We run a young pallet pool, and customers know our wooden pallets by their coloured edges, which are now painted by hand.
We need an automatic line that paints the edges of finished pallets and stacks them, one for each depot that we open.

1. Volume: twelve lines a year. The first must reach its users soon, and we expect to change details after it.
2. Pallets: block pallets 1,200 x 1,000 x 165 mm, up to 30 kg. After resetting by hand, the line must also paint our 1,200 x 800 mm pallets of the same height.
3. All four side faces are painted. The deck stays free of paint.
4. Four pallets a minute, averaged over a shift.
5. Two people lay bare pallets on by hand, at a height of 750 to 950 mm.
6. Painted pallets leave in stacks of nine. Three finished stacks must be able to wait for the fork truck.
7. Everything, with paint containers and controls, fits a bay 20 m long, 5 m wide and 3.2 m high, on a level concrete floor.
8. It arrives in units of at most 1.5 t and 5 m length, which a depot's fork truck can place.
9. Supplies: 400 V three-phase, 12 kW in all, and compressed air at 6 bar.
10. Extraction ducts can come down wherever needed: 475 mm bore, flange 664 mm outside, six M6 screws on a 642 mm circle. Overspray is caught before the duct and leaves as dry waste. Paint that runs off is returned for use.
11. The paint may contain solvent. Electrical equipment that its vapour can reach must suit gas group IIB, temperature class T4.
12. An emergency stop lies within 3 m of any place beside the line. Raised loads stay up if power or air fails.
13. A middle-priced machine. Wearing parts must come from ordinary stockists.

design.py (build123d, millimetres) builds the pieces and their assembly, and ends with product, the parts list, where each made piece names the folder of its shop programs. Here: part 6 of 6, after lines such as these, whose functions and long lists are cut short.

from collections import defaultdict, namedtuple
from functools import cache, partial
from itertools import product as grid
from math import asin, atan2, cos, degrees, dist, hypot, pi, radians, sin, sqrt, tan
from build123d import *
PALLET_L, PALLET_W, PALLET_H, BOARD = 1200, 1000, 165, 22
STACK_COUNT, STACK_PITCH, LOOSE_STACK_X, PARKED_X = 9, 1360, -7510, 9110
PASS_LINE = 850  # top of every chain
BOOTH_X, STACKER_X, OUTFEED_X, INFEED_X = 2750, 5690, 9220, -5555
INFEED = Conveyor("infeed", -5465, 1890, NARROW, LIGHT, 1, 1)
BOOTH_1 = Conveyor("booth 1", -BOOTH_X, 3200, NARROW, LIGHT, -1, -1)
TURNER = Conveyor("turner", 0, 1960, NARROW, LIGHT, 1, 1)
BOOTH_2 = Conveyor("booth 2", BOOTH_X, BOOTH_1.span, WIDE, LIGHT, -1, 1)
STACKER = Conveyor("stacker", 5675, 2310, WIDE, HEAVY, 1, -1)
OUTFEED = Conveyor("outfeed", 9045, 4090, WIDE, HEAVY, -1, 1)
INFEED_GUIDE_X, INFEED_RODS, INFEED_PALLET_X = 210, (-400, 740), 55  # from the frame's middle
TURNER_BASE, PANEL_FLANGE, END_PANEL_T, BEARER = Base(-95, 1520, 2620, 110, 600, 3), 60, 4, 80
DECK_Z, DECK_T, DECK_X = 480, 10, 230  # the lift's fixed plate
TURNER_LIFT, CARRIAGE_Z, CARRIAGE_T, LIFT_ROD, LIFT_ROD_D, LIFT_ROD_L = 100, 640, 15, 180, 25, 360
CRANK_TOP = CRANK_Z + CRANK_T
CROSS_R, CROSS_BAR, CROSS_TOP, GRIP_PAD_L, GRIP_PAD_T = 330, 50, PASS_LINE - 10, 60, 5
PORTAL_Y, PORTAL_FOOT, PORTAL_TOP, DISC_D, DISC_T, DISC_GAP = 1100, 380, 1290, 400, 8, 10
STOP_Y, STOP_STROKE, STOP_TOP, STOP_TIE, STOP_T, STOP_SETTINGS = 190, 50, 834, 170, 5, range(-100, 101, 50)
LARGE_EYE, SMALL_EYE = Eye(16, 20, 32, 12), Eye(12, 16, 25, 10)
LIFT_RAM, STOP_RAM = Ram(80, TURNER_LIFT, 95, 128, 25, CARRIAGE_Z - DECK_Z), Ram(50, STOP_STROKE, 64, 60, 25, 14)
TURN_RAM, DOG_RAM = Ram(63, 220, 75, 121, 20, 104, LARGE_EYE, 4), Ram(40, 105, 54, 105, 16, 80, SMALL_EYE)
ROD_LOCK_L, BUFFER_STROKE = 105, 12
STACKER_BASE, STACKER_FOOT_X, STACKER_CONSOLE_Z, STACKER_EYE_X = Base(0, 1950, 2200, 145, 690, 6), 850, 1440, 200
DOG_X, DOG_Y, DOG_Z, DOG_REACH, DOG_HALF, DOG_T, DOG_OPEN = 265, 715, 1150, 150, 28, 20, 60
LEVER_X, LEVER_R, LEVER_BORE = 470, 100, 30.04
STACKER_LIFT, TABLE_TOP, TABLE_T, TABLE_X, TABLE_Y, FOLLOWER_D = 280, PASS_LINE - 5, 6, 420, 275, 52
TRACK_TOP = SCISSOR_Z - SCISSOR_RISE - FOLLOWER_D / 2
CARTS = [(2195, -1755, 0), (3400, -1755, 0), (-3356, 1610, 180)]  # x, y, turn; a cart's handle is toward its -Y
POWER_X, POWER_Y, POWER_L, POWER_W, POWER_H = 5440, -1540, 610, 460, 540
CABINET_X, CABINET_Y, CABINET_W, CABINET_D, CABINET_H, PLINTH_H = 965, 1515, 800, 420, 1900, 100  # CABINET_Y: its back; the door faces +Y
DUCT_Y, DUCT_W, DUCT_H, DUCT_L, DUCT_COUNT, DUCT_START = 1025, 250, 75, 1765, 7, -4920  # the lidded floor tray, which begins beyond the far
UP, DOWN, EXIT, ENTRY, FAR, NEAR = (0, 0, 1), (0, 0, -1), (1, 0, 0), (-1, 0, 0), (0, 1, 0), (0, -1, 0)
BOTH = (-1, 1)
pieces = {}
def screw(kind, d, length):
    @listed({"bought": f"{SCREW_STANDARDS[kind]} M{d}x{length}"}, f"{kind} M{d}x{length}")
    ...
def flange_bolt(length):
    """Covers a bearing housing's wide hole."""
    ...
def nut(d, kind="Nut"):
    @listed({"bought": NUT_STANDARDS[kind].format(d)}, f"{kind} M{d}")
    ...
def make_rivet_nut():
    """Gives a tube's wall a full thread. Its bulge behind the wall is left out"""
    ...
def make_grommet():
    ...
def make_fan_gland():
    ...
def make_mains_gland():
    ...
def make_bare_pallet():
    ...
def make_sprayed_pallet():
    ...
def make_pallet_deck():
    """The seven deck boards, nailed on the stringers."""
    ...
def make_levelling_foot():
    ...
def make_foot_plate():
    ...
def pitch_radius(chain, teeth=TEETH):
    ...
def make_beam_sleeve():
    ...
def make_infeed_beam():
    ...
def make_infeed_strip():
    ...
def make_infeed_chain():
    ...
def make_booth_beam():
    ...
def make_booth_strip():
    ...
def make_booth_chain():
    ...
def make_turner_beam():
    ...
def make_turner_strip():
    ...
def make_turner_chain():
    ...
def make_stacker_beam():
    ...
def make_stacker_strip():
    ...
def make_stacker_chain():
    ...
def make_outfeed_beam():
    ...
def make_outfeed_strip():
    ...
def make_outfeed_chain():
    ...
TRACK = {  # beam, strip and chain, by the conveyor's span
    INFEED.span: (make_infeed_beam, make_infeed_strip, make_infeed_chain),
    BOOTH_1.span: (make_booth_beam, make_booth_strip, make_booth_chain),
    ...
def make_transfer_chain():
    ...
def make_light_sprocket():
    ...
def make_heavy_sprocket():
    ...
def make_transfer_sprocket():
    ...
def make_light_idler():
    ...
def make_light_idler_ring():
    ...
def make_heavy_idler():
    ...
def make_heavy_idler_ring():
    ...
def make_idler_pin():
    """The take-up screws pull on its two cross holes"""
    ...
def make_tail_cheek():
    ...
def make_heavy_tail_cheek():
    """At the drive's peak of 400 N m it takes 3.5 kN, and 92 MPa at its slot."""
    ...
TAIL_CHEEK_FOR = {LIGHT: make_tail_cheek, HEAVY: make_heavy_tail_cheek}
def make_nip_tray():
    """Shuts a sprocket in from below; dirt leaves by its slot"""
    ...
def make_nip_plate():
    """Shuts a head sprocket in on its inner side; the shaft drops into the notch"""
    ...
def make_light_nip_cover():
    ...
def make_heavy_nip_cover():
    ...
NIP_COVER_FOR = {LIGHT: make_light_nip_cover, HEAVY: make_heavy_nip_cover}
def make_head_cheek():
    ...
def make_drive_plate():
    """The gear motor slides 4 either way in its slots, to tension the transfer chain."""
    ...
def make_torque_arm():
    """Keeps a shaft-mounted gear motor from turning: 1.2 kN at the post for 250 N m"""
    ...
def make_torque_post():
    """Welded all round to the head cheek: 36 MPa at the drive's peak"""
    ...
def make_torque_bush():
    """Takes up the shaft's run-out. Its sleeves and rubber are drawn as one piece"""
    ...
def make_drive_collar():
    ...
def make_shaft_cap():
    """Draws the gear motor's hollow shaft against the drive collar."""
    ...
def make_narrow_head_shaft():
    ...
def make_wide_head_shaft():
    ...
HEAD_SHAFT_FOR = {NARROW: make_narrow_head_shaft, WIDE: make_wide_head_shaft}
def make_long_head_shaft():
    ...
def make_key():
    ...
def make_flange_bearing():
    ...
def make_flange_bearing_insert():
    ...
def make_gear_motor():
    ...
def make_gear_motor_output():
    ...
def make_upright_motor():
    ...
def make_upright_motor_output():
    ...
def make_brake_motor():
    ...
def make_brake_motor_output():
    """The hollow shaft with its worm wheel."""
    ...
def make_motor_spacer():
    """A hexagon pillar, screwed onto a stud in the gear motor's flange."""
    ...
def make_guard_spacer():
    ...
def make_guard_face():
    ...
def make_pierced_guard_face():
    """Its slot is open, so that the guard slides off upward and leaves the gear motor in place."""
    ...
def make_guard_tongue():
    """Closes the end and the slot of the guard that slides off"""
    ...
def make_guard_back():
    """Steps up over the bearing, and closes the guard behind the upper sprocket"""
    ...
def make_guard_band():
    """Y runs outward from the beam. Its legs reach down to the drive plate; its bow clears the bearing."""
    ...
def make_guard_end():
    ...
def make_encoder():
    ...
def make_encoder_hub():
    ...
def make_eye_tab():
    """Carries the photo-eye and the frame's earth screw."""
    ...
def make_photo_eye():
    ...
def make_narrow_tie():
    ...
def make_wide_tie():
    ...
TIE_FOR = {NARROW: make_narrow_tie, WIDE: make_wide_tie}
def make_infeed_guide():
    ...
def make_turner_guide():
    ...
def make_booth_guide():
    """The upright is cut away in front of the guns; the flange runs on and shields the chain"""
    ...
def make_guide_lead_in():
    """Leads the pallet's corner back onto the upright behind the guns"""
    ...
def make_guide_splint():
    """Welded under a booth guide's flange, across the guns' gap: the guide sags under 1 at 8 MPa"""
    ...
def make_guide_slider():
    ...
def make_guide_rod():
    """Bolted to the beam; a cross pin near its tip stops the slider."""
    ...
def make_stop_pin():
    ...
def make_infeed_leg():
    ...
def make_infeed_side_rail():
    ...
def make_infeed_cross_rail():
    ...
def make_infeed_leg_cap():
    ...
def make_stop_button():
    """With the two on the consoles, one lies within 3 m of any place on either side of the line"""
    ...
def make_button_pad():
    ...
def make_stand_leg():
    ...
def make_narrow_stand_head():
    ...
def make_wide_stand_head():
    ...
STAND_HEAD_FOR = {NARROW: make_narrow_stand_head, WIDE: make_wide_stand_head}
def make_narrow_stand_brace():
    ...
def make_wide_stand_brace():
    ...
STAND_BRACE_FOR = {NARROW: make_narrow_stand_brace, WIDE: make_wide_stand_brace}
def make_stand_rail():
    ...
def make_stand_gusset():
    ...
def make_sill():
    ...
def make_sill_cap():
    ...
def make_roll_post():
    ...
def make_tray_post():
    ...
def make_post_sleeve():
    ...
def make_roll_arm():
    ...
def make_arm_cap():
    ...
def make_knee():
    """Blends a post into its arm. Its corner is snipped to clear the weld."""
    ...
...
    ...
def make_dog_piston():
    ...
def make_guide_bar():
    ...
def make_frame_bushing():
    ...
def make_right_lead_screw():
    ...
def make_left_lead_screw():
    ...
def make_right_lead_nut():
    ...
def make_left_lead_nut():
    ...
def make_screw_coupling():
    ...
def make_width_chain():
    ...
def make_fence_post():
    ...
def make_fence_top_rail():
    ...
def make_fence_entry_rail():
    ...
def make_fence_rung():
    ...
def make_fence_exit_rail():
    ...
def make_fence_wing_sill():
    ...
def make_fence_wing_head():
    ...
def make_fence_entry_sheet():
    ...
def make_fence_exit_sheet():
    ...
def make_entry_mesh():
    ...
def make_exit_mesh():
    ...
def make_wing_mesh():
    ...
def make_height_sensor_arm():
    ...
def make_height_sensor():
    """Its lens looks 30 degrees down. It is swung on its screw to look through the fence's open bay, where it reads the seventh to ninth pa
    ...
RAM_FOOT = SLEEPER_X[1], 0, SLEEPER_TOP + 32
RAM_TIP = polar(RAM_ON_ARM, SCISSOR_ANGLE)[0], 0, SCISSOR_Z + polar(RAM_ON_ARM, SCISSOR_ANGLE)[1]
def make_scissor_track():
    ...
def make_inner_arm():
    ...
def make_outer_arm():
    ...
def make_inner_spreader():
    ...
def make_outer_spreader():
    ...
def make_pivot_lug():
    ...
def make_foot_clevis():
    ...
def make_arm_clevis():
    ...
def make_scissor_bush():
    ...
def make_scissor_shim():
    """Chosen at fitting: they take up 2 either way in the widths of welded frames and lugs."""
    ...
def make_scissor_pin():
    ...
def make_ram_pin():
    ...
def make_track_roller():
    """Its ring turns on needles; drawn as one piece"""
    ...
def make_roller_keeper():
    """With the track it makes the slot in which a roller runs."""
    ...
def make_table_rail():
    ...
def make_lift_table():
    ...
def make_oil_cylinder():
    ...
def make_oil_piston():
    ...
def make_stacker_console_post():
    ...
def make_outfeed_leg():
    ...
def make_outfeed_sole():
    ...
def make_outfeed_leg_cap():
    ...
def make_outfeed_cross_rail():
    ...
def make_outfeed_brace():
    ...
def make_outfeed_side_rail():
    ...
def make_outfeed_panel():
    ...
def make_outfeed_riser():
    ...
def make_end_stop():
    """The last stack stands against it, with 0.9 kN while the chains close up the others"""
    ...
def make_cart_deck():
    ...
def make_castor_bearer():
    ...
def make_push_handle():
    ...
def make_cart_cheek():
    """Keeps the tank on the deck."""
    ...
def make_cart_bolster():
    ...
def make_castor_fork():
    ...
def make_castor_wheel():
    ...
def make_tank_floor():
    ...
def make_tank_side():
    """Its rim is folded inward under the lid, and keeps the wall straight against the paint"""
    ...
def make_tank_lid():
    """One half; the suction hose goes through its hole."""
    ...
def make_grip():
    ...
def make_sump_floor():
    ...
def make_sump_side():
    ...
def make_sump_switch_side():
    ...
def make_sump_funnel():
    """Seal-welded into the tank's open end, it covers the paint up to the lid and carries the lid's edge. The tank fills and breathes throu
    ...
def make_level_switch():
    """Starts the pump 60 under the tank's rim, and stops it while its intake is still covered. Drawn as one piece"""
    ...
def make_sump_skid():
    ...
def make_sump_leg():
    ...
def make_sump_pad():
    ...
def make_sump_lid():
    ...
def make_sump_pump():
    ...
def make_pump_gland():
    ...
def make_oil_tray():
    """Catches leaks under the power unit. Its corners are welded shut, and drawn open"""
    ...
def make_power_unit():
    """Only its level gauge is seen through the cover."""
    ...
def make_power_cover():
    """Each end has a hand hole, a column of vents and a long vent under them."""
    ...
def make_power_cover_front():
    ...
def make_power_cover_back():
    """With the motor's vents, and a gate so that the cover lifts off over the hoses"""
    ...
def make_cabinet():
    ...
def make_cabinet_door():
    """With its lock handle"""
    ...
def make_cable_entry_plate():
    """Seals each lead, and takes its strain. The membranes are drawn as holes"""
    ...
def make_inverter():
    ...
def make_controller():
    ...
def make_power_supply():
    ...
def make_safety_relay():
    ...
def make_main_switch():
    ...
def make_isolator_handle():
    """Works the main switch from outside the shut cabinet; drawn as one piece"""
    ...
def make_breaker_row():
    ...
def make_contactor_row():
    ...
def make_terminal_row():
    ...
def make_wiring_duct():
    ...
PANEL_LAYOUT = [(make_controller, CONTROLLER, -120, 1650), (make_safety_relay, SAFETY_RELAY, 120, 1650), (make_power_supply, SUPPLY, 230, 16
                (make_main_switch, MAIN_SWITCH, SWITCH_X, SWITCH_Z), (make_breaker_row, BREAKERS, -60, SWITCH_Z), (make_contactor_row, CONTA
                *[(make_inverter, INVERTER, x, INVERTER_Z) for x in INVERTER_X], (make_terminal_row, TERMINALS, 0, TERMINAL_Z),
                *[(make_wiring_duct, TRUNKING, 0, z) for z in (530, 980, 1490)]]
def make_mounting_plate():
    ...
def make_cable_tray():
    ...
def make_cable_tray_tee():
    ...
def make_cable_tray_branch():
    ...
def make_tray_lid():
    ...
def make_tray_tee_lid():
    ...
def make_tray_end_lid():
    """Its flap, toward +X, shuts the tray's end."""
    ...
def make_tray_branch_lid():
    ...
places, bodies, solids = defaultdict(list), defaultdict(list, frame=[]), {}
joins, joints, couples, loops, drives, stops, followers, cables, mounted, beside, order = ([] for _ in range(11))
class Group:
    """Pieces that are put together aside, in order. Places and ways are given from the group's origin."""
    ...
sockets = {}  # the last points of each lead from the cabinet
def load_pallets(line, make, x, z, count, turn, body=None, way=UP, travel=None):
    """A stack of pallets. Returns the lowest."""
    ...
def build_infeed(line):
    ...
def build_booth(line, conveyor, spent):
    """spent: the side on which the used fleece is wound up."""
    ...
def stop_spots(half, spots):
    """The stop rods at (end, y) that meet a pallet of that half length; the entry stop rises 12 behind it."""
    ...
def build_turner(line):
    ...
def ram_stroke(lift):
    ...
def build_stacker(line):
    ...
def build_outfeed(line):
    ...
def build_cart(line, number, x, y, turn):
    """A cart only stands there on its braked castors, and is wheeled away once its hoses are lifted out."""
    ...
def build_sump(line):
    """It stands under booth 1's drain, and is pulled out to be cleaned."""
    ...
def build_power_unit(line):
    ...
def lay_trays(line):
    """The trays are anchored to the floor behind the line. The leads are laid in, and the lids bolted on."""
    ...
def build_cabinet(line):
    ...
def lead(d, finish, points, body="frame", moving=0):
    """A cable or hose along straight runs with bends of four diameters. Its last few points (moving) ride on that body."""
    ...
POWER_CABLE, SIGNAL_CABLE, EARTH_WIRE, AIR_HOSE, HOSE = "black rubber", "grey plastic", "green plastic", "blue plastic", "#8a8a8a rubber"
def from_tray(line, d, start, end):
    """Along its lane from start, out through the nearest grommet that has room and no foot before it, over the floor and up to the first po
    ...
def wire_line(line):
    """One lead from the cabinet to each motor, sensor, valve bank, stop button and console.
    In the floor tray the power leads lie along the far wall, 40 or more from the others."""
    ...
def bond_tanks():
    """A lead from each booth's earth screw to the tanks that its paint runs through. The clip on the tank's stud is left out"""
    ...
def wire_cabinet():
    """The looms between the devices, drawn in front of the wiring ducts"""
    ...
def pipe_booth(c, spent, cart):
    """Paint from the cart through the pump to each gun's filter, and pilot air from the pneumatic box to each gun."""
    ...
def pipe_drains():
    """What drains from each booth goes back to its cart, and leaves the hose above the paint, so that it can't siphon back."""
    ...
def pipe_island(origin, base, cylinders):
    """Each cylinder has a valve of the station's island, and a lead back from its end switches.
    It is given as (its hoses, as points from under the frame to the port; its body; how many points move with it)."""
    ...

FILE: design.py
def pipe_line(line):
    pipe_booth(BOOTH_1, 1, CARTS[2])
    pipe_booth(BOOTH_2, -1, CARTS[0])
    pipe_drains()
    stop_z, y = STOP_TOP - STOP_T - STOP_RAM.length - STOP_STROKE, CRANK_PIN[1] + TURN_RAM.body / 2
    cylinders = [([[(-120 - k, k, z), (-LIFT_RAM.body / 2, k, z)] for k, z in ((-10, DECK_Z - 200), (10, DECK_Z - 30))], "frame", 0),
                 ([[(x, v, 300), (x, y + 70, CRANK_TOP + 10), (x, y, CRANK_TOP + 10)] for x, v in ((-260, 240), (-520, 260))], "turn cylinder barrel", 2)]
    for _, x, v in stop_spots(PALLET_L / 2, [(1, -STOP_Y), (1, STOP_Y)]):
        cylinders.append(([[(x - 85, v / 2, 300), (x - 85, v, 600), (x - 85, v, stop_z + 15), (x - STOP_RAM.body / 2, v, stop_z + 15)]], "frame", 0))
    cylinders.append(([[(x, 35, DECK_Z + DECK_T + ROD_LOCK_L / 2) for x in (-DECK_X - 70, -LIFT_RAM.body / 2)]], "frame", 0))  # the rod lock
    pipe_island(0, TURNER_BASE, cylinders)
    x, y, cylinders = LEVER_X + (DOG_T + SMALL_EYE.width) / 2, LEVER_PIN.Y + DOG_RAM.body / 2, []
    for s, word in zip(BOTH, ("near", "far")):
        ports = (-10, DOG_RAM_Z + 60), (10, DOG_RAM_Z + 220)
        hoses = [[(x - 400, s * (y + 130 + k), 350), (x + k, s * (y + 60), 760), (x + k, s * (y + 60), z), (x + k, s * y, z)] for k, z in ports]
        cylinders.append((hoses, f"{word} dog cylinder barrel", 3))
    cylinders += [([[(u - 120, v, TRACK_TOP), (u, v, stop_z - 100), (u, v, stop_z)]], "frame", 0) for _, u, v in stop_spots(PALLET_W / 2, STACKER_STOPS)]
    pipe_island(STACKER_X, STACKER_BASE, cylinders)

    x = BOOTH_1.x - VALVE_BOX_X - 35
    lead(12, AIR_HOSE, [(x, CABINET_Y, 120), (x, 0, 120), (x, 0, 175)])  # from the works' air
    # the air main, from the regulator in booth 1's box along the tray
    start = BOOTH_1.x - VALVE_BOX_X - 135
    for k, (x, y, z) in enumerate([(sockets["turner island"][0][0] + 15, ISLAND_Y + 102, ISLAND_Z + 20), (BOOTH_2.x + VALVE_BOX_X + 135, 100, 175), (sockets["stacker island"][0][0] + 15, ISLAND_Y + 102, ISLAND_Z + 20)]):
        middle, end = ((start + x) / 2, DUCT_Y - 75 + 11 * (k % 2), 7 + 10 * (k // 2)), [(x, y, z)] + [(x - 75, y, z)] * (k != 1)
        lead(10, AIR_HOSE, from_tray(line, 10, middle, [(start, -40 * k, 175)])[:0:-1] + from_tray(line, 10, middle, end)[1:])

    along = (Vector(RAM_TIP) - Vector(RAM_FOOT)).normalized()
    back = Vector(-along.Z, 0, along.X)
    for k in (0, 1):  # oil to and from the lift cylinder's valve block
        x, port = POWER_X + 215 - 35 * k, Vector(RAM_FOOT) + Vector(STACKER_X, 57, 0) + along * (85 + 35 * k) + back * 20
        lead(16, "black rubber", [(x, POWER_Y + 160, 400), (x, POWER_Y + 340, 400), (x, POWER_Y + 340, 9), (x, 57, 9), port + back * 120, port], "lift cylinder", 2)


def load_line(line):
    """The pallets only lie on the chains, the cross or the table, and friction carries them down the whole line."""
    x = INFEED_X + INFEED_PALLET_X
    beside.append(load_pallets(line, make_bare_pallet, LOOSE_STACK_X, 0, STACK_COUNT, 0))
    load_pallets(line, make_bare_pallet, x, PASS_LINE, 1, 0, line.joint("bare pallet", "slide", (x, 0, PASS_LINE), EXIT, range=[0, -BOOTH_X - x], loose=True))
    body = line.joint("turned pallet", "slide", (0, 0, PASS_LINE), EXIT, "turner rotation", range=[0, BOOTH_X], loose=True)
    load_pallets(line, make_sprayed_pallet, 0, PASS_LINE, 1, 90, body, EXIT, 900)
    gone = {}
    for k, name, way in ((1, "third stack", NEAR), (0, "second stack", EXIT), (-1, "first stack", EXIT)):  # a fork truck takes the last one off from the side
        x = PARKED_X + k * STACK_PITCH
        line.joint(name, "slide", (x, 0, PASS_LINE), way, range=[0, STACK_PITCH], loose=True, after=dict(gone))
        load_pallets(line, make_sprayed_pallet, x, PASS_LINE, STACK_COUNT, 90, name)
        gone[name] = STACK_PITCH
    body = line.joint("full stack", "slide", (STACKER_X, 0, PASS_LINE), EXIT, "lift table", range=[0, x - STACKER_X], loose=True, after=gone)
    load_pallets(line, make_sprayed_pallet, STACKER_X, PASS_LINE, STACK_COUNT, 90, body)


def build_line():
    line = Group("line")
    lay_trays(line)
    build_infeed(line)
    build_booth(line, BOOTH_1, 1)
    build_turner(line)
    build_booth(line, BOOTH_2, -1)
    build_stacker(line)
    build_outfeed(line)
    build_cabinet(line)
    build_power_unit(line)
    build_sump(line)
    for number, cart in enumerate(CARTS, 1):
        build_cart(line, number, *cart)
    wire_line(line)
    bond_tanks()
    wire_cabinet()
    pipe_line(line)
    load_line(line)
    order.extend(line.steps)


def work_cycle():
    """The turner lifts its pallet and swings it there and back, while the stacker lifts its stack and works its dogs; then all chains carry their loads on."""
    lift, feed, advance, close_up = ram_stroke(STACKER_LIFT), 1800, 700, 300

    def running(conveyors, distance):
        return {f"{c.name} chains": round(degrees(distance / pitch_radius(c.chain))) for c in conveyors}

    moves = [({"turner lift": TURNER_LIFT, "steady disc.slide": TURNER_LIFT - DISC_GAP, "stacker lift": lift}, 1),
             ({"turner rotation": 90, "steady disc.turn": 90, "near dogs": DOG_OPEN, "far dogs": DOG_OPEN}, 1.5),
             ({"turner rotation": 0, "steady disc.turn": 0, "near dogs": 0, "far dogs": 0}, 1.5),
             ({"turner lift": 0, "steady disc.slide": 0, "stacker lift": 0}, 1),
             ({**running((INFEED, BOOTH_1, TURNER, BOOTH_2), feed), **running([STACKER], advance), **running([OUTFEED], close_up),
               "bare pallet": feed, "turned pallet": feed, "full stack": advance, "first stack": close_up, "second stack": close_up}, 3),
             ({"turner near stop": STOP_STROKE, "turner far stop": STOP_STROKE}, 0.5)]
    return [{"move": {**move, "booth 1 fan": 720 * k, "booth 2 fan": 720 * k}, "seconds": seconds} for k, (move, seconds) in enumerate(moves, 1)]


def copies(make):
    return [place * make() for place in places[make.title]]


if __name__ == "__main__":
    build_line()
    assembly = Compound(children=[
        *copies(make_cable_tray),  # Cable tray
        *copies(make_cable_tray_tee),  # Cable tray tee
        *copies(make_cable_tray_branch),  # Cable tray branch
        *copies(screw("Cap screw", 6, 12)),  # Cap screw M6x12
        *copies(nut(6)),  # Nut M6
        *copies(make_rivet_nut),  # Rivet nut
        *copies(make_tray_end_lid),  # Tray end lid
        *copies(make_tray_lid),  # Tray lid
        *copies(make_tray_tee_lid),  # Tray tee lid
        *copies(make_tray_branch_lid),  # Tray branch lid
        *copies(screw("Bolt", 8, 20)),  # Bolt M8x20
        *copies(make_infeed_leg),  # Infeed leg
        *copies(make_infeed_side_rail),  # Infeed side rail
        *copies(make_infeed_cross_rail),  # Infeed cross rail
        *copies(make_infeed_leg_cap),  # Infeed leg cap
        *copies(make_button_pad),  # Button pad
        *copies(make_foot_plate),  # Foot plate
        *copies(make_infeed_beam),  # Infeed beam
        *copies(make_beam_sleeve),  # Beam sleeve
        *copies(make_nip_tray),  # Nip tray
        *copies(make_nip_plate),  # Nip plate
        *copies(make_head_cheek),  # Head cheek
        *copies(make_tail_cheek),  # Tail cheek
        *copies(make_drive_plate),  # Drive plate
        *copies(make_eye_tab),  # Eye tab
        *copies(make_levelling_foot),  # Levelling foot
        *copies(nut(20)),  # Nut M20
        *copies(make_infeed_strip),  # Infeed strip
        *copies(screw("Countersunk screw", 4, 20)),  # Countersunk screw M4x20
        *copies(make_light_idler),  # Light idler
        *copies(make_light_idler_ring),  # Light idler ring
        *copies(make_idler_pin),  # Idler pin
        *copies(nut(8)),  # Nut M8
        *copies(screw("Bolt", 8, 80)),  # Bolt M8x80
        *copies(make_narrow_head_shaft),  # Narrow head shaft
        *copies(make_key),  # Key
        *copies(make_light_sprocket),  # Light sprocket
        *copies(screw("Set screw", 8, 12)),  # Set screw M8x12
        *copies(make_flange_bearing),  # Flange bearing
        *copies(make_flange_bearing_insert),  # Flange bearing insert
        *copies(screw("Set screw", 6, 6)),  # Set screw M6x6
        *copies(flange_bolt(25)),  # Flange bolt M12x25
        *copies(make_infeed_chain),  # Infeed chain
        *copies(make_light_nip_cover),  # Light nip cover
        *copies(screw("Cap screw", 5, 8)),  # Cap screw M5x8
        *copies(make_guard_back),  # Guard back
        *copies(make_transfer_sprocket),  # Transfer sprocket
        *copies(make_gear_motor),  # Gear motor
        *copies(make_gear_motor_output),  # Gear motor output
        *copies(screw("Bolt", 10, 25)),  # Bolt M10x25
        *copies(make_transfer_chain),  # Transfer chain
        *copies(make_guard_face),  # Guard face
        *copies(make_guard_band),  # Guard band
        *copies(make_guard_spacer),  # Guard spacer
        *copies(make_guard_end),  # Guard end
        *copies(screw("Bolt", 8, 90)),  # Bolt M8x90
        *copies(make_photo_eye),  # Photo eye
        *copies(make_infeed_guide),  # Infeed guide
        *copies(make_guide_slider),  # Guide slider
        *copies(make_guide_rod),  # Guide rod
        *copies(make_stop_pin),  # Stop pin
        *copies(nut(10)),  # Nut M10
        *copies(screw("Bolt", 10, 30)),  # Bolt M10x30
        *copies(screw("Bolt", 12, 70)),  # Bolt M12x70
        *copies(make_stop_button),  # Stop button
        *copies(screw("Cap screw", 4, 8)),  # Cap screw M4x8
        *copies(make_stand_leg),  # Stand leg
        *copies(make_stand_rail),  # Stand rail

        *copies(make_narrow_stand_brace),  # Narrow stand brace
        *copies(make_narrow_stand_head),  # Narrow stand head
        *copies(make_sill),  # Sill
        *copies(make_sill_cap),  # Sill cap
        *copies(make_arm_cap),  # Arm cap
        *copies(make_stand_gusset),  # Stand gusset
        *copies(make_roll_post),  # Roll post
        *copies(make_post_sleeve),  # Post sleeve
        *copies(make_roll_arm),  # Roll arm
        *copies(make_knee),  # Knee
        *copies(make_tray_post),  # Tray post
        *copies(make_booth_beam),  # Booth beam
        *copies(make_apron),  # Apron
        *copies(make_narrow_tray_tie),  # Narrow tray tie
        *copies(make_mast_foot),  # Mast foot
        *copies(make_mast),  # Mast
        *copies(make_mast_arm),  # Mast arm
        *copies(make_sensor_hood),  # Sensor hood
        *copies(make_booth_strip),  # Booth strip
        *copies(make_booth_chain),  # Booth chain
        *copies(make_encoder),  # Encoder
        *copies(make_encoder_hub),  # Encoder hub
        *copies(make_narrow_drip_tray),  # Narrow drip tray
        *copies(make_booth_guide),  # Booth guide
        *copies(make_guide_lead_in),  # Guide lead in
        *copies(make_guide_splint),  # Guide splint
        *copies(make_entry_sensor),  # Entry sensor
        *copies(make_narrow_drain_pan),  # Narrow drain pan
        *copies(make_narrow_pan_end),  # Narrow pan end
        *copies(make_drain_valve),  # Drain valve
        *copies(make_side_wall),  # Side wall
        *copies(make_narrow_end_wall),  # Narrow end wall
        *copies(make_drip_lip),  # Drip lip
        *copies(make_deck_mask),  # Deck mask
        *copies(make_wall_rail),  # Wall rail
        *copies(make_narrow_web_runner),  # Narrow web runner
        *copies(make_narrow_web_ledge),  # Narrow web ledge
        *copies(make_narrow_web_grid),  # Narrow web grid
        *copies(make_gun_shelf),  # Gun shelf
        *copies(make_gun_bracket),  # Gun bracket
        *copies(make_narrow_hood),  # Narrow hood
        *copies(make_narrow_roof_end),  # Narrow roof end
        *copies(make_roof_side),  # Roof side
        *copies(make_roof_cowl),  # Roof cowl
        *copies(make_grommet),  # Grommet
        *copies(make_hatch),  # Hatch
        *copies(make_wing_screw),  # Wing screw
        *copies(make_narrow_plenum_lid),  # Narrow plenum lid
        *copies(make_fan_motor),  # Fan motor
        *copies(make_fan_impeller),  # Fan impeller
        *copies(screw("Bolt", 8, 16)),  # Bolt M8x16
        *copies(make_fan_gland),  # Fan gland
        *copies(make_draught_switch),  # Draught switch
        *copies(screw("Cap screw", 6, 8)),  # Cap screw M6x8
        *copies(make_collar_foot),  # Collar foot
        *copies(make_fan_casing),  # Fan casing
        *copies(make_collar),  # Collar
        *copies(make_collar_rim),  # Collar rim
        *copies(make_gun_bar),  # Gun bar
        *copies(make_spray_gun),  # Spray gun
        *copies(make_pencil_filter),  # Pencil filter
        *copies(make_web_roller),  # Web roller
        *copies(screw("Bolt", 10, 120)),  # Bolt M10x120
        *copies(make_roll_saddle),  # Roll saddle
        *copies(screw("Cap screw", 8, 30)),  # Cap screw M8x30
        *copies(make_clean_roll),  # Clean roll
        *copies(make_core_plug),  # Core plug
        *copies(make_supply_shaft),  # Supply shaft
        *copies(make_roll_collar),  # Roll collar
        *copies(make_brake_shoe),  # Brake shoe
        *copies(make_brake_spring),  # Brake spring
        *copies(make_brake_knob),  # Brake knob
        *copies(make_spent_roll),  # Spent roll
        *copies(make_winder_shaft),  # Winder shaft
        *copies(make_handwheel),  # Handwheel
        *copies(make_web_tray),  # Web tray
        *copies(make_tray_rib),  # Tray rib
        *copies(make_narrow_web),  # Narrow web
        *copies(make_paint_pump),  # Paint pump
        *copies(screw("Bolt", 8, 25)),  # Bolt M8x25
        *copies(make_valve_box),  # Valve box
        *copies(make_turner_end_panel),  # Turner end panel
        *copies(make_turner_bearer),  # Turner bearer
        *copies(make_lift_deck),  # Lift deck
        *copies(make_beam_post),  # Beam post
        *copies(make_turner_skirt),  # Turner skirt
        *copies(make_portal_pad),  # Portal pad
        *copies(make_turner_side_panel),  # Turner side panel
        *copies(make_turner_beam),  # Turner beam
        *copies(make_narrow_tie),  # Narrow tie
        *copies(make_stop_bracket),  # Stop bracket
        *copies(make_outrigger),  # Outrigger
        *copies(make_outrigger_cap),  # Outrigger cap
        *copies(make_rod_seat),  # Rod seat
        *copies(make_foot_gusset),  # Foot gusset
        *copies(make_turner_console_post),  # Turner console post
        *copies(make_console_plate),  # Console plate
        *copies(make_console),  # Console
        *copies(make_valve_island),  # Valve island
        *copies(screw("Cap screw", 4, 10)),  # Cap screw M4x10
        *copies(make_stop_cylinder),  # Stop cylinder
        *copies(make_stop_rod),  # Stop rod
        *copies(make_lift_cylinder),  # Lift cylinder
        *copies(make_lift_piston),  # Lift piston
        *copies(make_rod_lock),  # Rod lock
        *copies(screw("Cap screw", 10, 130)),  # Cap screw M10x130
        *copies(make_lift_bushing),  # Lift bushing
        *copies(screw("Cap screw", 5, 16)),  # Cap screw M5x16
        *copies(make_carriage),  # Carriage
        *copies(make_pivot_boss),  # Pivot boss
        *copies(make_buffer_tab),  # Buffer tab
        *copies(make_shock_absorber),  # Shock absorber
        *copies(make_absorber_plunger),  # Absorber plunger
        *copies(nut(14, "Thin nut")),  # Thin nut M14
        *copies(nut(20, "Thin nut")),  # Thin nut M20
        *copies(make_lift_rod),  # Lift rod
        *copies(screw("Bolt", 10, 35)),  # Bolt M10x35
        *copies(make_slewing_ring_outer),  # Slewing ring outer
        *copies(make_slewing_ring_inner),  # Slewing ring inner
        *copies(screw("Cap screw", 8, 45)),  # Cap screw M8x45
        *copies(make_crank),  # Crank
        *copies(make_spindle),  # Spindle
        *copies(make_cross_bar),  # Cross bar
        *copies(make_cross_arm),  # Cross arm
        *copies(make_grip_pad),  # Grip pad
        *copies(screw("Cap screw", 8, 25)),  # Cap screw M8x25
        *copies(make_turn_cylinder),  # Turn cylinder
        *copies(make_turn_piston),  # Turn piston
        *copies(make_pivot_screw),  # Pivot screw
        *copies(make_turner_strip),  # Turner strip
        *copies(make_turner_chain),  # Turner chain
        *copies(make_turner_guide),  # Turner guide
        *copies(screw("Bolt", 12, 40)),  # Bolt M12x40
        *copies(make_portal_beam),  # Portal beam
        *copies(make_portal_post),  # Portal post
        *copies(make_portal_foot),  # Portal foot
        *copies(screw("Bolt", 10, 20)),  # Bolt M10x20
        *copies(make_stem_bushing),  # Stem bushing
        *copies(make_steady_disc),  # Steady disc
        *copies(make_disc_stem),  # Disc stem
        *copies(screw("Countersunk screw", 10, 25)),  # Countersunk screw M10x25
        *copies(make_stem_cap),  # Stem cap
        *copies(make_wide_stand_brace),  # Wide stand brace
        *copies(make_wide_stand_head),  # Wide stand head
        *copies(make_wide_tray_tie),  # Wide tray tie
        *copies(make_drain_pump_plate),  # Drain pump plate
        *copies(make_wide_head_shaft),  # Wide head shaft
        *copies(make_upright_motor),  # Upright motor
        *copies(make_upright_motor_output),  # Upright motor output
        *copies(screw("Set screw", 10, 30)),  # Set screw M10x30
        *copies(make_motor_spacer),  # Motor spacer
        *copies(make_pierced_guard_face),  # Pierced guard face
        *copies(make_guard_tongue),  # Guard tongue
        *copies(make_wide_drip_tray),  # Wide drip tray
        *copies(make_wide_drain_pan),  # Wide drain pan
        *copies(make_wide_pan_end),  # Wide pan end
        *copies(make_drain_tail),  # Drain tail
        *copies(make_drain_pump),  # Drain pump
        *copies(make_wide_end_wall),  # Wide end wall
        *copies(make_wide_web_runner),  # Wide web runner
        *copies(make_wide_web_ledge),  # Wide web ledge
        *copies(make_wide_web_grid),  # Wide web grid
        *copies(make_wide_hood),  # Wide hood
        *copies(make_wide_roof_end),  # Wide roof end
        *copies(make_wide_plenum_lid),  # Wide plenum lid
        *copies(make_wide_web),  # Wide web
        *copies(make_stacker_side_panel),  # Stacker side panel
        *copies(make_cross_rail),  # Cross rail
        *copies(make_stacker_end_panel),  # Stacker end panel
        *copies(make_foot_clevis),  # Foot clevis
        *copies(make_scissor_track),  # Scissor track
        *copies(make_pivot_lug),  # Pivot lug
        *copies(make_roller_keeper),  # Roller keeper
        *copies(make_beam_pad),  # Beam pad
        *copies(make_stacker_beam),  # Stacker beam
        *copies(make_heavy_tail_cheek),  # Heavy tail cheek
        *copies(make_torque_post),  # Torque post
        *copies(make_wide_tie),  # Wide tie
        *copies(make_stacker_console_post),  # Stacker console post
        *copies(make_inner_spreader),  # Inner spreader
        *copies(make_arm_clevis),  # Arm clevis
        *copies(make_inner_arm),  # Inner arm
        *copies(make_scissor_bush),  # Scissor bush
        *copies(make_outer_spreader),  # Outer spreader
        *copies(make_outer_arm),  # Outer arm
        *copies(make_scissor_shim),  # Scissor shim
        *copies(make_scissor_pin),  # Scissor pin
        *copies(make_track_roller),  # Track roller
        *copies(make_oil_cylinder),  # Oil cylinder
        *copies(make_oil_piston),  # Oil piston
        *copies(make_ram_pin),  # Ram pin
        *copies(nut(20, "Lock nut")),  # Lock nut M20
        *copies(make_lift_table),  # Lift table
        *copies(make_table_rail),  # Table rail
        *copies(make_stacker_strip),  # Stacker strip
        *copies(make_heavy_idler),  # Heavy idler
        *copies(make_heavy_idler_ring),  # Heavy idler ring
        *copies(make_long_head_shaft),  # Long head shaft
        *copies(make_heavy_sprocket),  # Heavy sprocket
        *copies(make_stacker_chain),  # Stacker chain
        *copies(make_heavy_nip_cover),  # Heavy nip cover
        *copies(make_drive_collar),  # Drive collar
        *copies(make_brake_motor),  # Brake motor
        *copies(make_brake_motor_output),  # Brake motor output
        *copies(make_torque_arm),  # Torque arm
        *copies(make_torque_bush),  # Torque bush
        *copies(make_shaft_cap),  # Shaft cap
        *copies(make_frame_rail),  # Frame rail
        *copies(make_frame_foot),  # Frame foot
        *copies(make_frame_post),  # Frame post
        *copies(make_frame_head),  # Frame head
        *copies(make_frame_lower_strut),  # Frame lower strut
        *copies(make_frame_upper_strut),  # Frame upper strut
        *copies(make_dog_housing),  # Dog housing
        *copies(make_frame_top_rail),  # Frame top rail
        *copies(make_fence_spigot),  # Fence spigot
        *copies(make_frame_guide),  # Frame guide
        *copies(make_frame_wing),  # Frame wing
        *copies(make_frame_skirt),  # Frame skirt
        *copies(make_dog_ram_lug),  # Dog ram lug
        *copies(make_frame_hanger),  # Frame hanger
        *copies(make_frame_shoe),  # Frame shoe
        *copies(screw("Countersunk screw", 4, 10)),  # Countersunk screw M4x10
        *copies(make_frame_bushing),  # Frame bushing
        *copies(screw("Cap screw", 6, 20)),  # Cap screw M6x20
        *copies(make_right_lead_nut),  # Right lead nut
        *copies(screw("Cap screw", 6, 25)),  # Cap screw M6x25
        *copies(make_dog),  # Dog
        *copies(make_dog_shaft),  # Dog shaft
        *copies(make_dog_lever),  # Dog lever
        *copies(screw("Set screw", 6, 10)),  # Set screw M6x10
        *copies(make_dog_cover),  # Dog cover
        *copies(screw("Cap screw", 6, 10)),  # Cap screw M6x10
        *copies(make_dog_cylinder),  # Dog cylinder
        *copies(make_dog_piston),  # Dog piston
        *copies(make_dog_pivot_screw),  # Dog pivot screw
        *copies(make_fence_post),  # Fence post
        *copies(make_fence_wing_sill),  # Fence wing sill
        *copies(make_wing_mesh),  # Wing mesh
        *copies(make_fence_entry_rail),  # Fence entry rail
        *copies(make_entry_mesh),  # Entry mesh
        *copies(make_fence_rung),  # Fence rung
        *copies(make_fence_exit_rail),  # Fence exit rail
        *copies(make_exit_mesh),  # Exit mesh
        *copies(make_fence_top_rail),  # Fence top rail
        *copies(make_fence_wing_head),  # Fence wing head
        *copies(make_fence_entry_sheet),  # Fence entry sheet
        *copies(make_fence_exit_sheet),  # Fence exit sheet
        *copies(make_fence_washer),  # Fence washer
        *copies(make_left_lead_nut),  # Left lead nut
        *copies(make_height_sensor_arm),  # Height sensor arm
        *copies(make_height_sensor),  # Height sensor
        *copies(screw("Cap screw", 8, 12)),  # Cap screw M8x12
        *copies(make_guide_bar),  # Guide bar
        *copies(make_right_lead_screw),  # Right lead screw
        *copies(make_screw_coupling),  # Screw coupling
        *copies(make_left_lead_screw),  # Left lead screw
        *copies(flange_bolt(35)),  # Flange bolt M12x35
        *copies(nut(12)),  # Nut M12
        *copies(make_width_chain),  # Width chain
        *copies(make_outfeed_leg),  # Outfeed leg
        *copies(make_outfeed_brace),  # Outfeed brace
        *copies(make_outfeed_cross_rail),  # Outfeed cross rail
        *copies(make_outfeed_sole),  # Outfeed sole
        *copies(make_outfeed_leg_cap),  # Outfeed leg cap
        *copies(make_outfeed_riser),  # Outfeed riser
        *copies(make_outfeed_side_rail),  # Outfeed side rail
        *copies(make_outfeed_panel),  # Outfeed panel
        *copies(make_outfeed_beam),  # Outfeed beam
        *copies(make_end_stop),  # End stop
        *copies(make_outfeed_strip),  # Outfeed strip
        *copies(make_outfeed_chain),  # Outfeed chain
        *copies(make_cabinet),  # Cabinet
        *copies(make_cable_entry_plate),  # Cable entry plate
        *copies(make_mounting_plate),  # Mounting plate
        *copies(make_controller),  # Controller
        *copies(make_safety_relay),  # Safety relay
        *copies(make_power_supply),  # Power supply
        *copies(make_main_switch),  # Main switch
        *copies(make_breaker_row),  # Breaker row
        *copies(make_contactor_row),  # Contactor row
        *copies(make_inverter),  # Inverter
        *copies(make_terminal_row),  # Terminal row
        *copies(make_wiring_duct),  # Wiring duct
        *copies(make_isolator_handle),  # Isolator handle
        *copies(make_mains_gland),  # Mains gland
        *copies(make_cabinet_door),  # Cabinet door
        *copies(make_oil_tray),  # Oil tray
        *copies(make_power_unit),  # Power unit
        *copies(make_power_cover),  # Power cover
        *copies(make_power_cover_front),  # Power cover front
        *copies(make_power_cover_back),  # Power cover back
        *copies(make_sump_floor),  # Sump floor
        *copies(make_sump_funnel),  # Sump funnel
        *copies(make_sump_switch_side),  # Sump switch side
        *copies(make_sump_side),  # Sump side
        *copies(make_sump_skid),  # Sump skid
        *copies(make_sump_leg),  # Sump leg
        *copies(make_sump_pad),  # Sump pad
        *copies(make_level_switch),  # Level switch
        *copies(make_sump_lid),  # Sump lid
        *copies(make_sump_pump),  # Sump pump
        *copies(make_pump_gland),  # Pump gland
        *copies(make_grip),  # Grip
        *copies(make_cart_deck),  # Cart deck
        *copies(make_push_handle),  # Push handle
        *copies(make_cart_bolster),  # Cart bolster
        *copies(make_cart_cheek),  # Cart cheek
        *copies(make_castor_bearer),  # Castor bearer
        *copies(make_castor_fork),  # Castor fork
        *copies(make_castor_wheel),  # Castor wheel
        *copies(make_tank_floor),  # Tank floor
        *copies(make_tank_side),  # Tank side
        *copies(make_tank_lid),  # Tank lid
        *copies(make_bare_pallet),  # Bare pallet
        *copies(make_pallet_deck),  # Pallet deck
        *copies(make_sprayed_pallet),  # Sprayed pallet
    ])

    product = {
        "name": "Automatic pallet edge-painting line",
        "yearly": 12,

        "pieces": {name: entry for name, entry in pieces.items() if places[name]},
        "bodies": bodies,
        "joins": joins,
        "joints": joints,
        "couples": couples,
        "loops": loops,
        "stops": stops,
        "followers": followers,
        "drives": drives,
        "tools": [{"on": "Cross bar-1", "at": [0, 0, CROSS_TOP + GRIP_PAD_T], "payload_kg": 30},
                  {"on": "Lift table-1", "at": [STACKER_X, 0, TABLE_TOP], "payload_kg": 300}],
        # Rails: 400 V three-phase and earth, 25 A, from the mains through the main switch and the breakers;
        #        24 V, 10 A, from the power supply; air at 6 bar from booth 1's regulator; oil at up to 50 bar from the power unit.
        # Chain motors (4 x 750 W, 2 A; 2 x 1100 W, 2.8 A): one inverter each, screened 4 x 1.5 mm2; the two brakes on a pair in it, from the inverter's relay.
        #        The PLC's field bus and the safety relay's two safe-torque-off channels are each looped through all six inverters.
        # Fans and tank pump (2 x 550 W and 370 W, all Ex db, thermistors on a pair), oil pump (2200 W): one motor starter each, switched by the PLC, through the terminals.
        # Proportional oil valve: the PLC's analogue output. Height and lift sensors: its analogue inputs.
        # The tank's level switch and two draught switches, all Ex ia: PLC inputs, each through an Ex barrier of its own in the terminal row.
        #        No gun opens without its booth's draught.
        # Valves of guns and pumps, and pressure switches: the booths' pneumatic boxes. Valves and switches of cylinders and rod lock: the two valve islands.
        #        All four on a 24 V and field-bus lead.
        # Earth: from the mains to the terminal row, and on to a screw of its own on the mounting plate, on each of the six frames and on each of the eight trays.
        #        The pump tank and the two carts in use are bonded to their booths' screws against static charge, 4 mm2.
        #        Screws on bare seats bond the tank's lid to the earthed pump, and the level switch to the tank.
        # Ten stop buttons (both consoles, both loading places, the near side of both booths, turner and stacker, both sides of the outfeed): two channels to the safety relay.
        #        It drops both safety contactors, the inverters' torque and the dump valves; the rod lock and the load-holding valve then hold both lifts where they are.
        "cables": cables,
        "order": order,
        "show": work_cycle(),
        "carries": [{"on": ["Outfeed beam-1", "Outfeed beam-2"], "newtons": 9000}, {"on": ["Stacker beam-1", "Stacker beam-2"], "newtons": 3000}],
        "stands": False,
        "mounted": mounted,  # the floor anchors are left out
        "beside": beside,
        "spec": {"grams": 4_600_000, "volts": 400, "watts": 12000},
    }
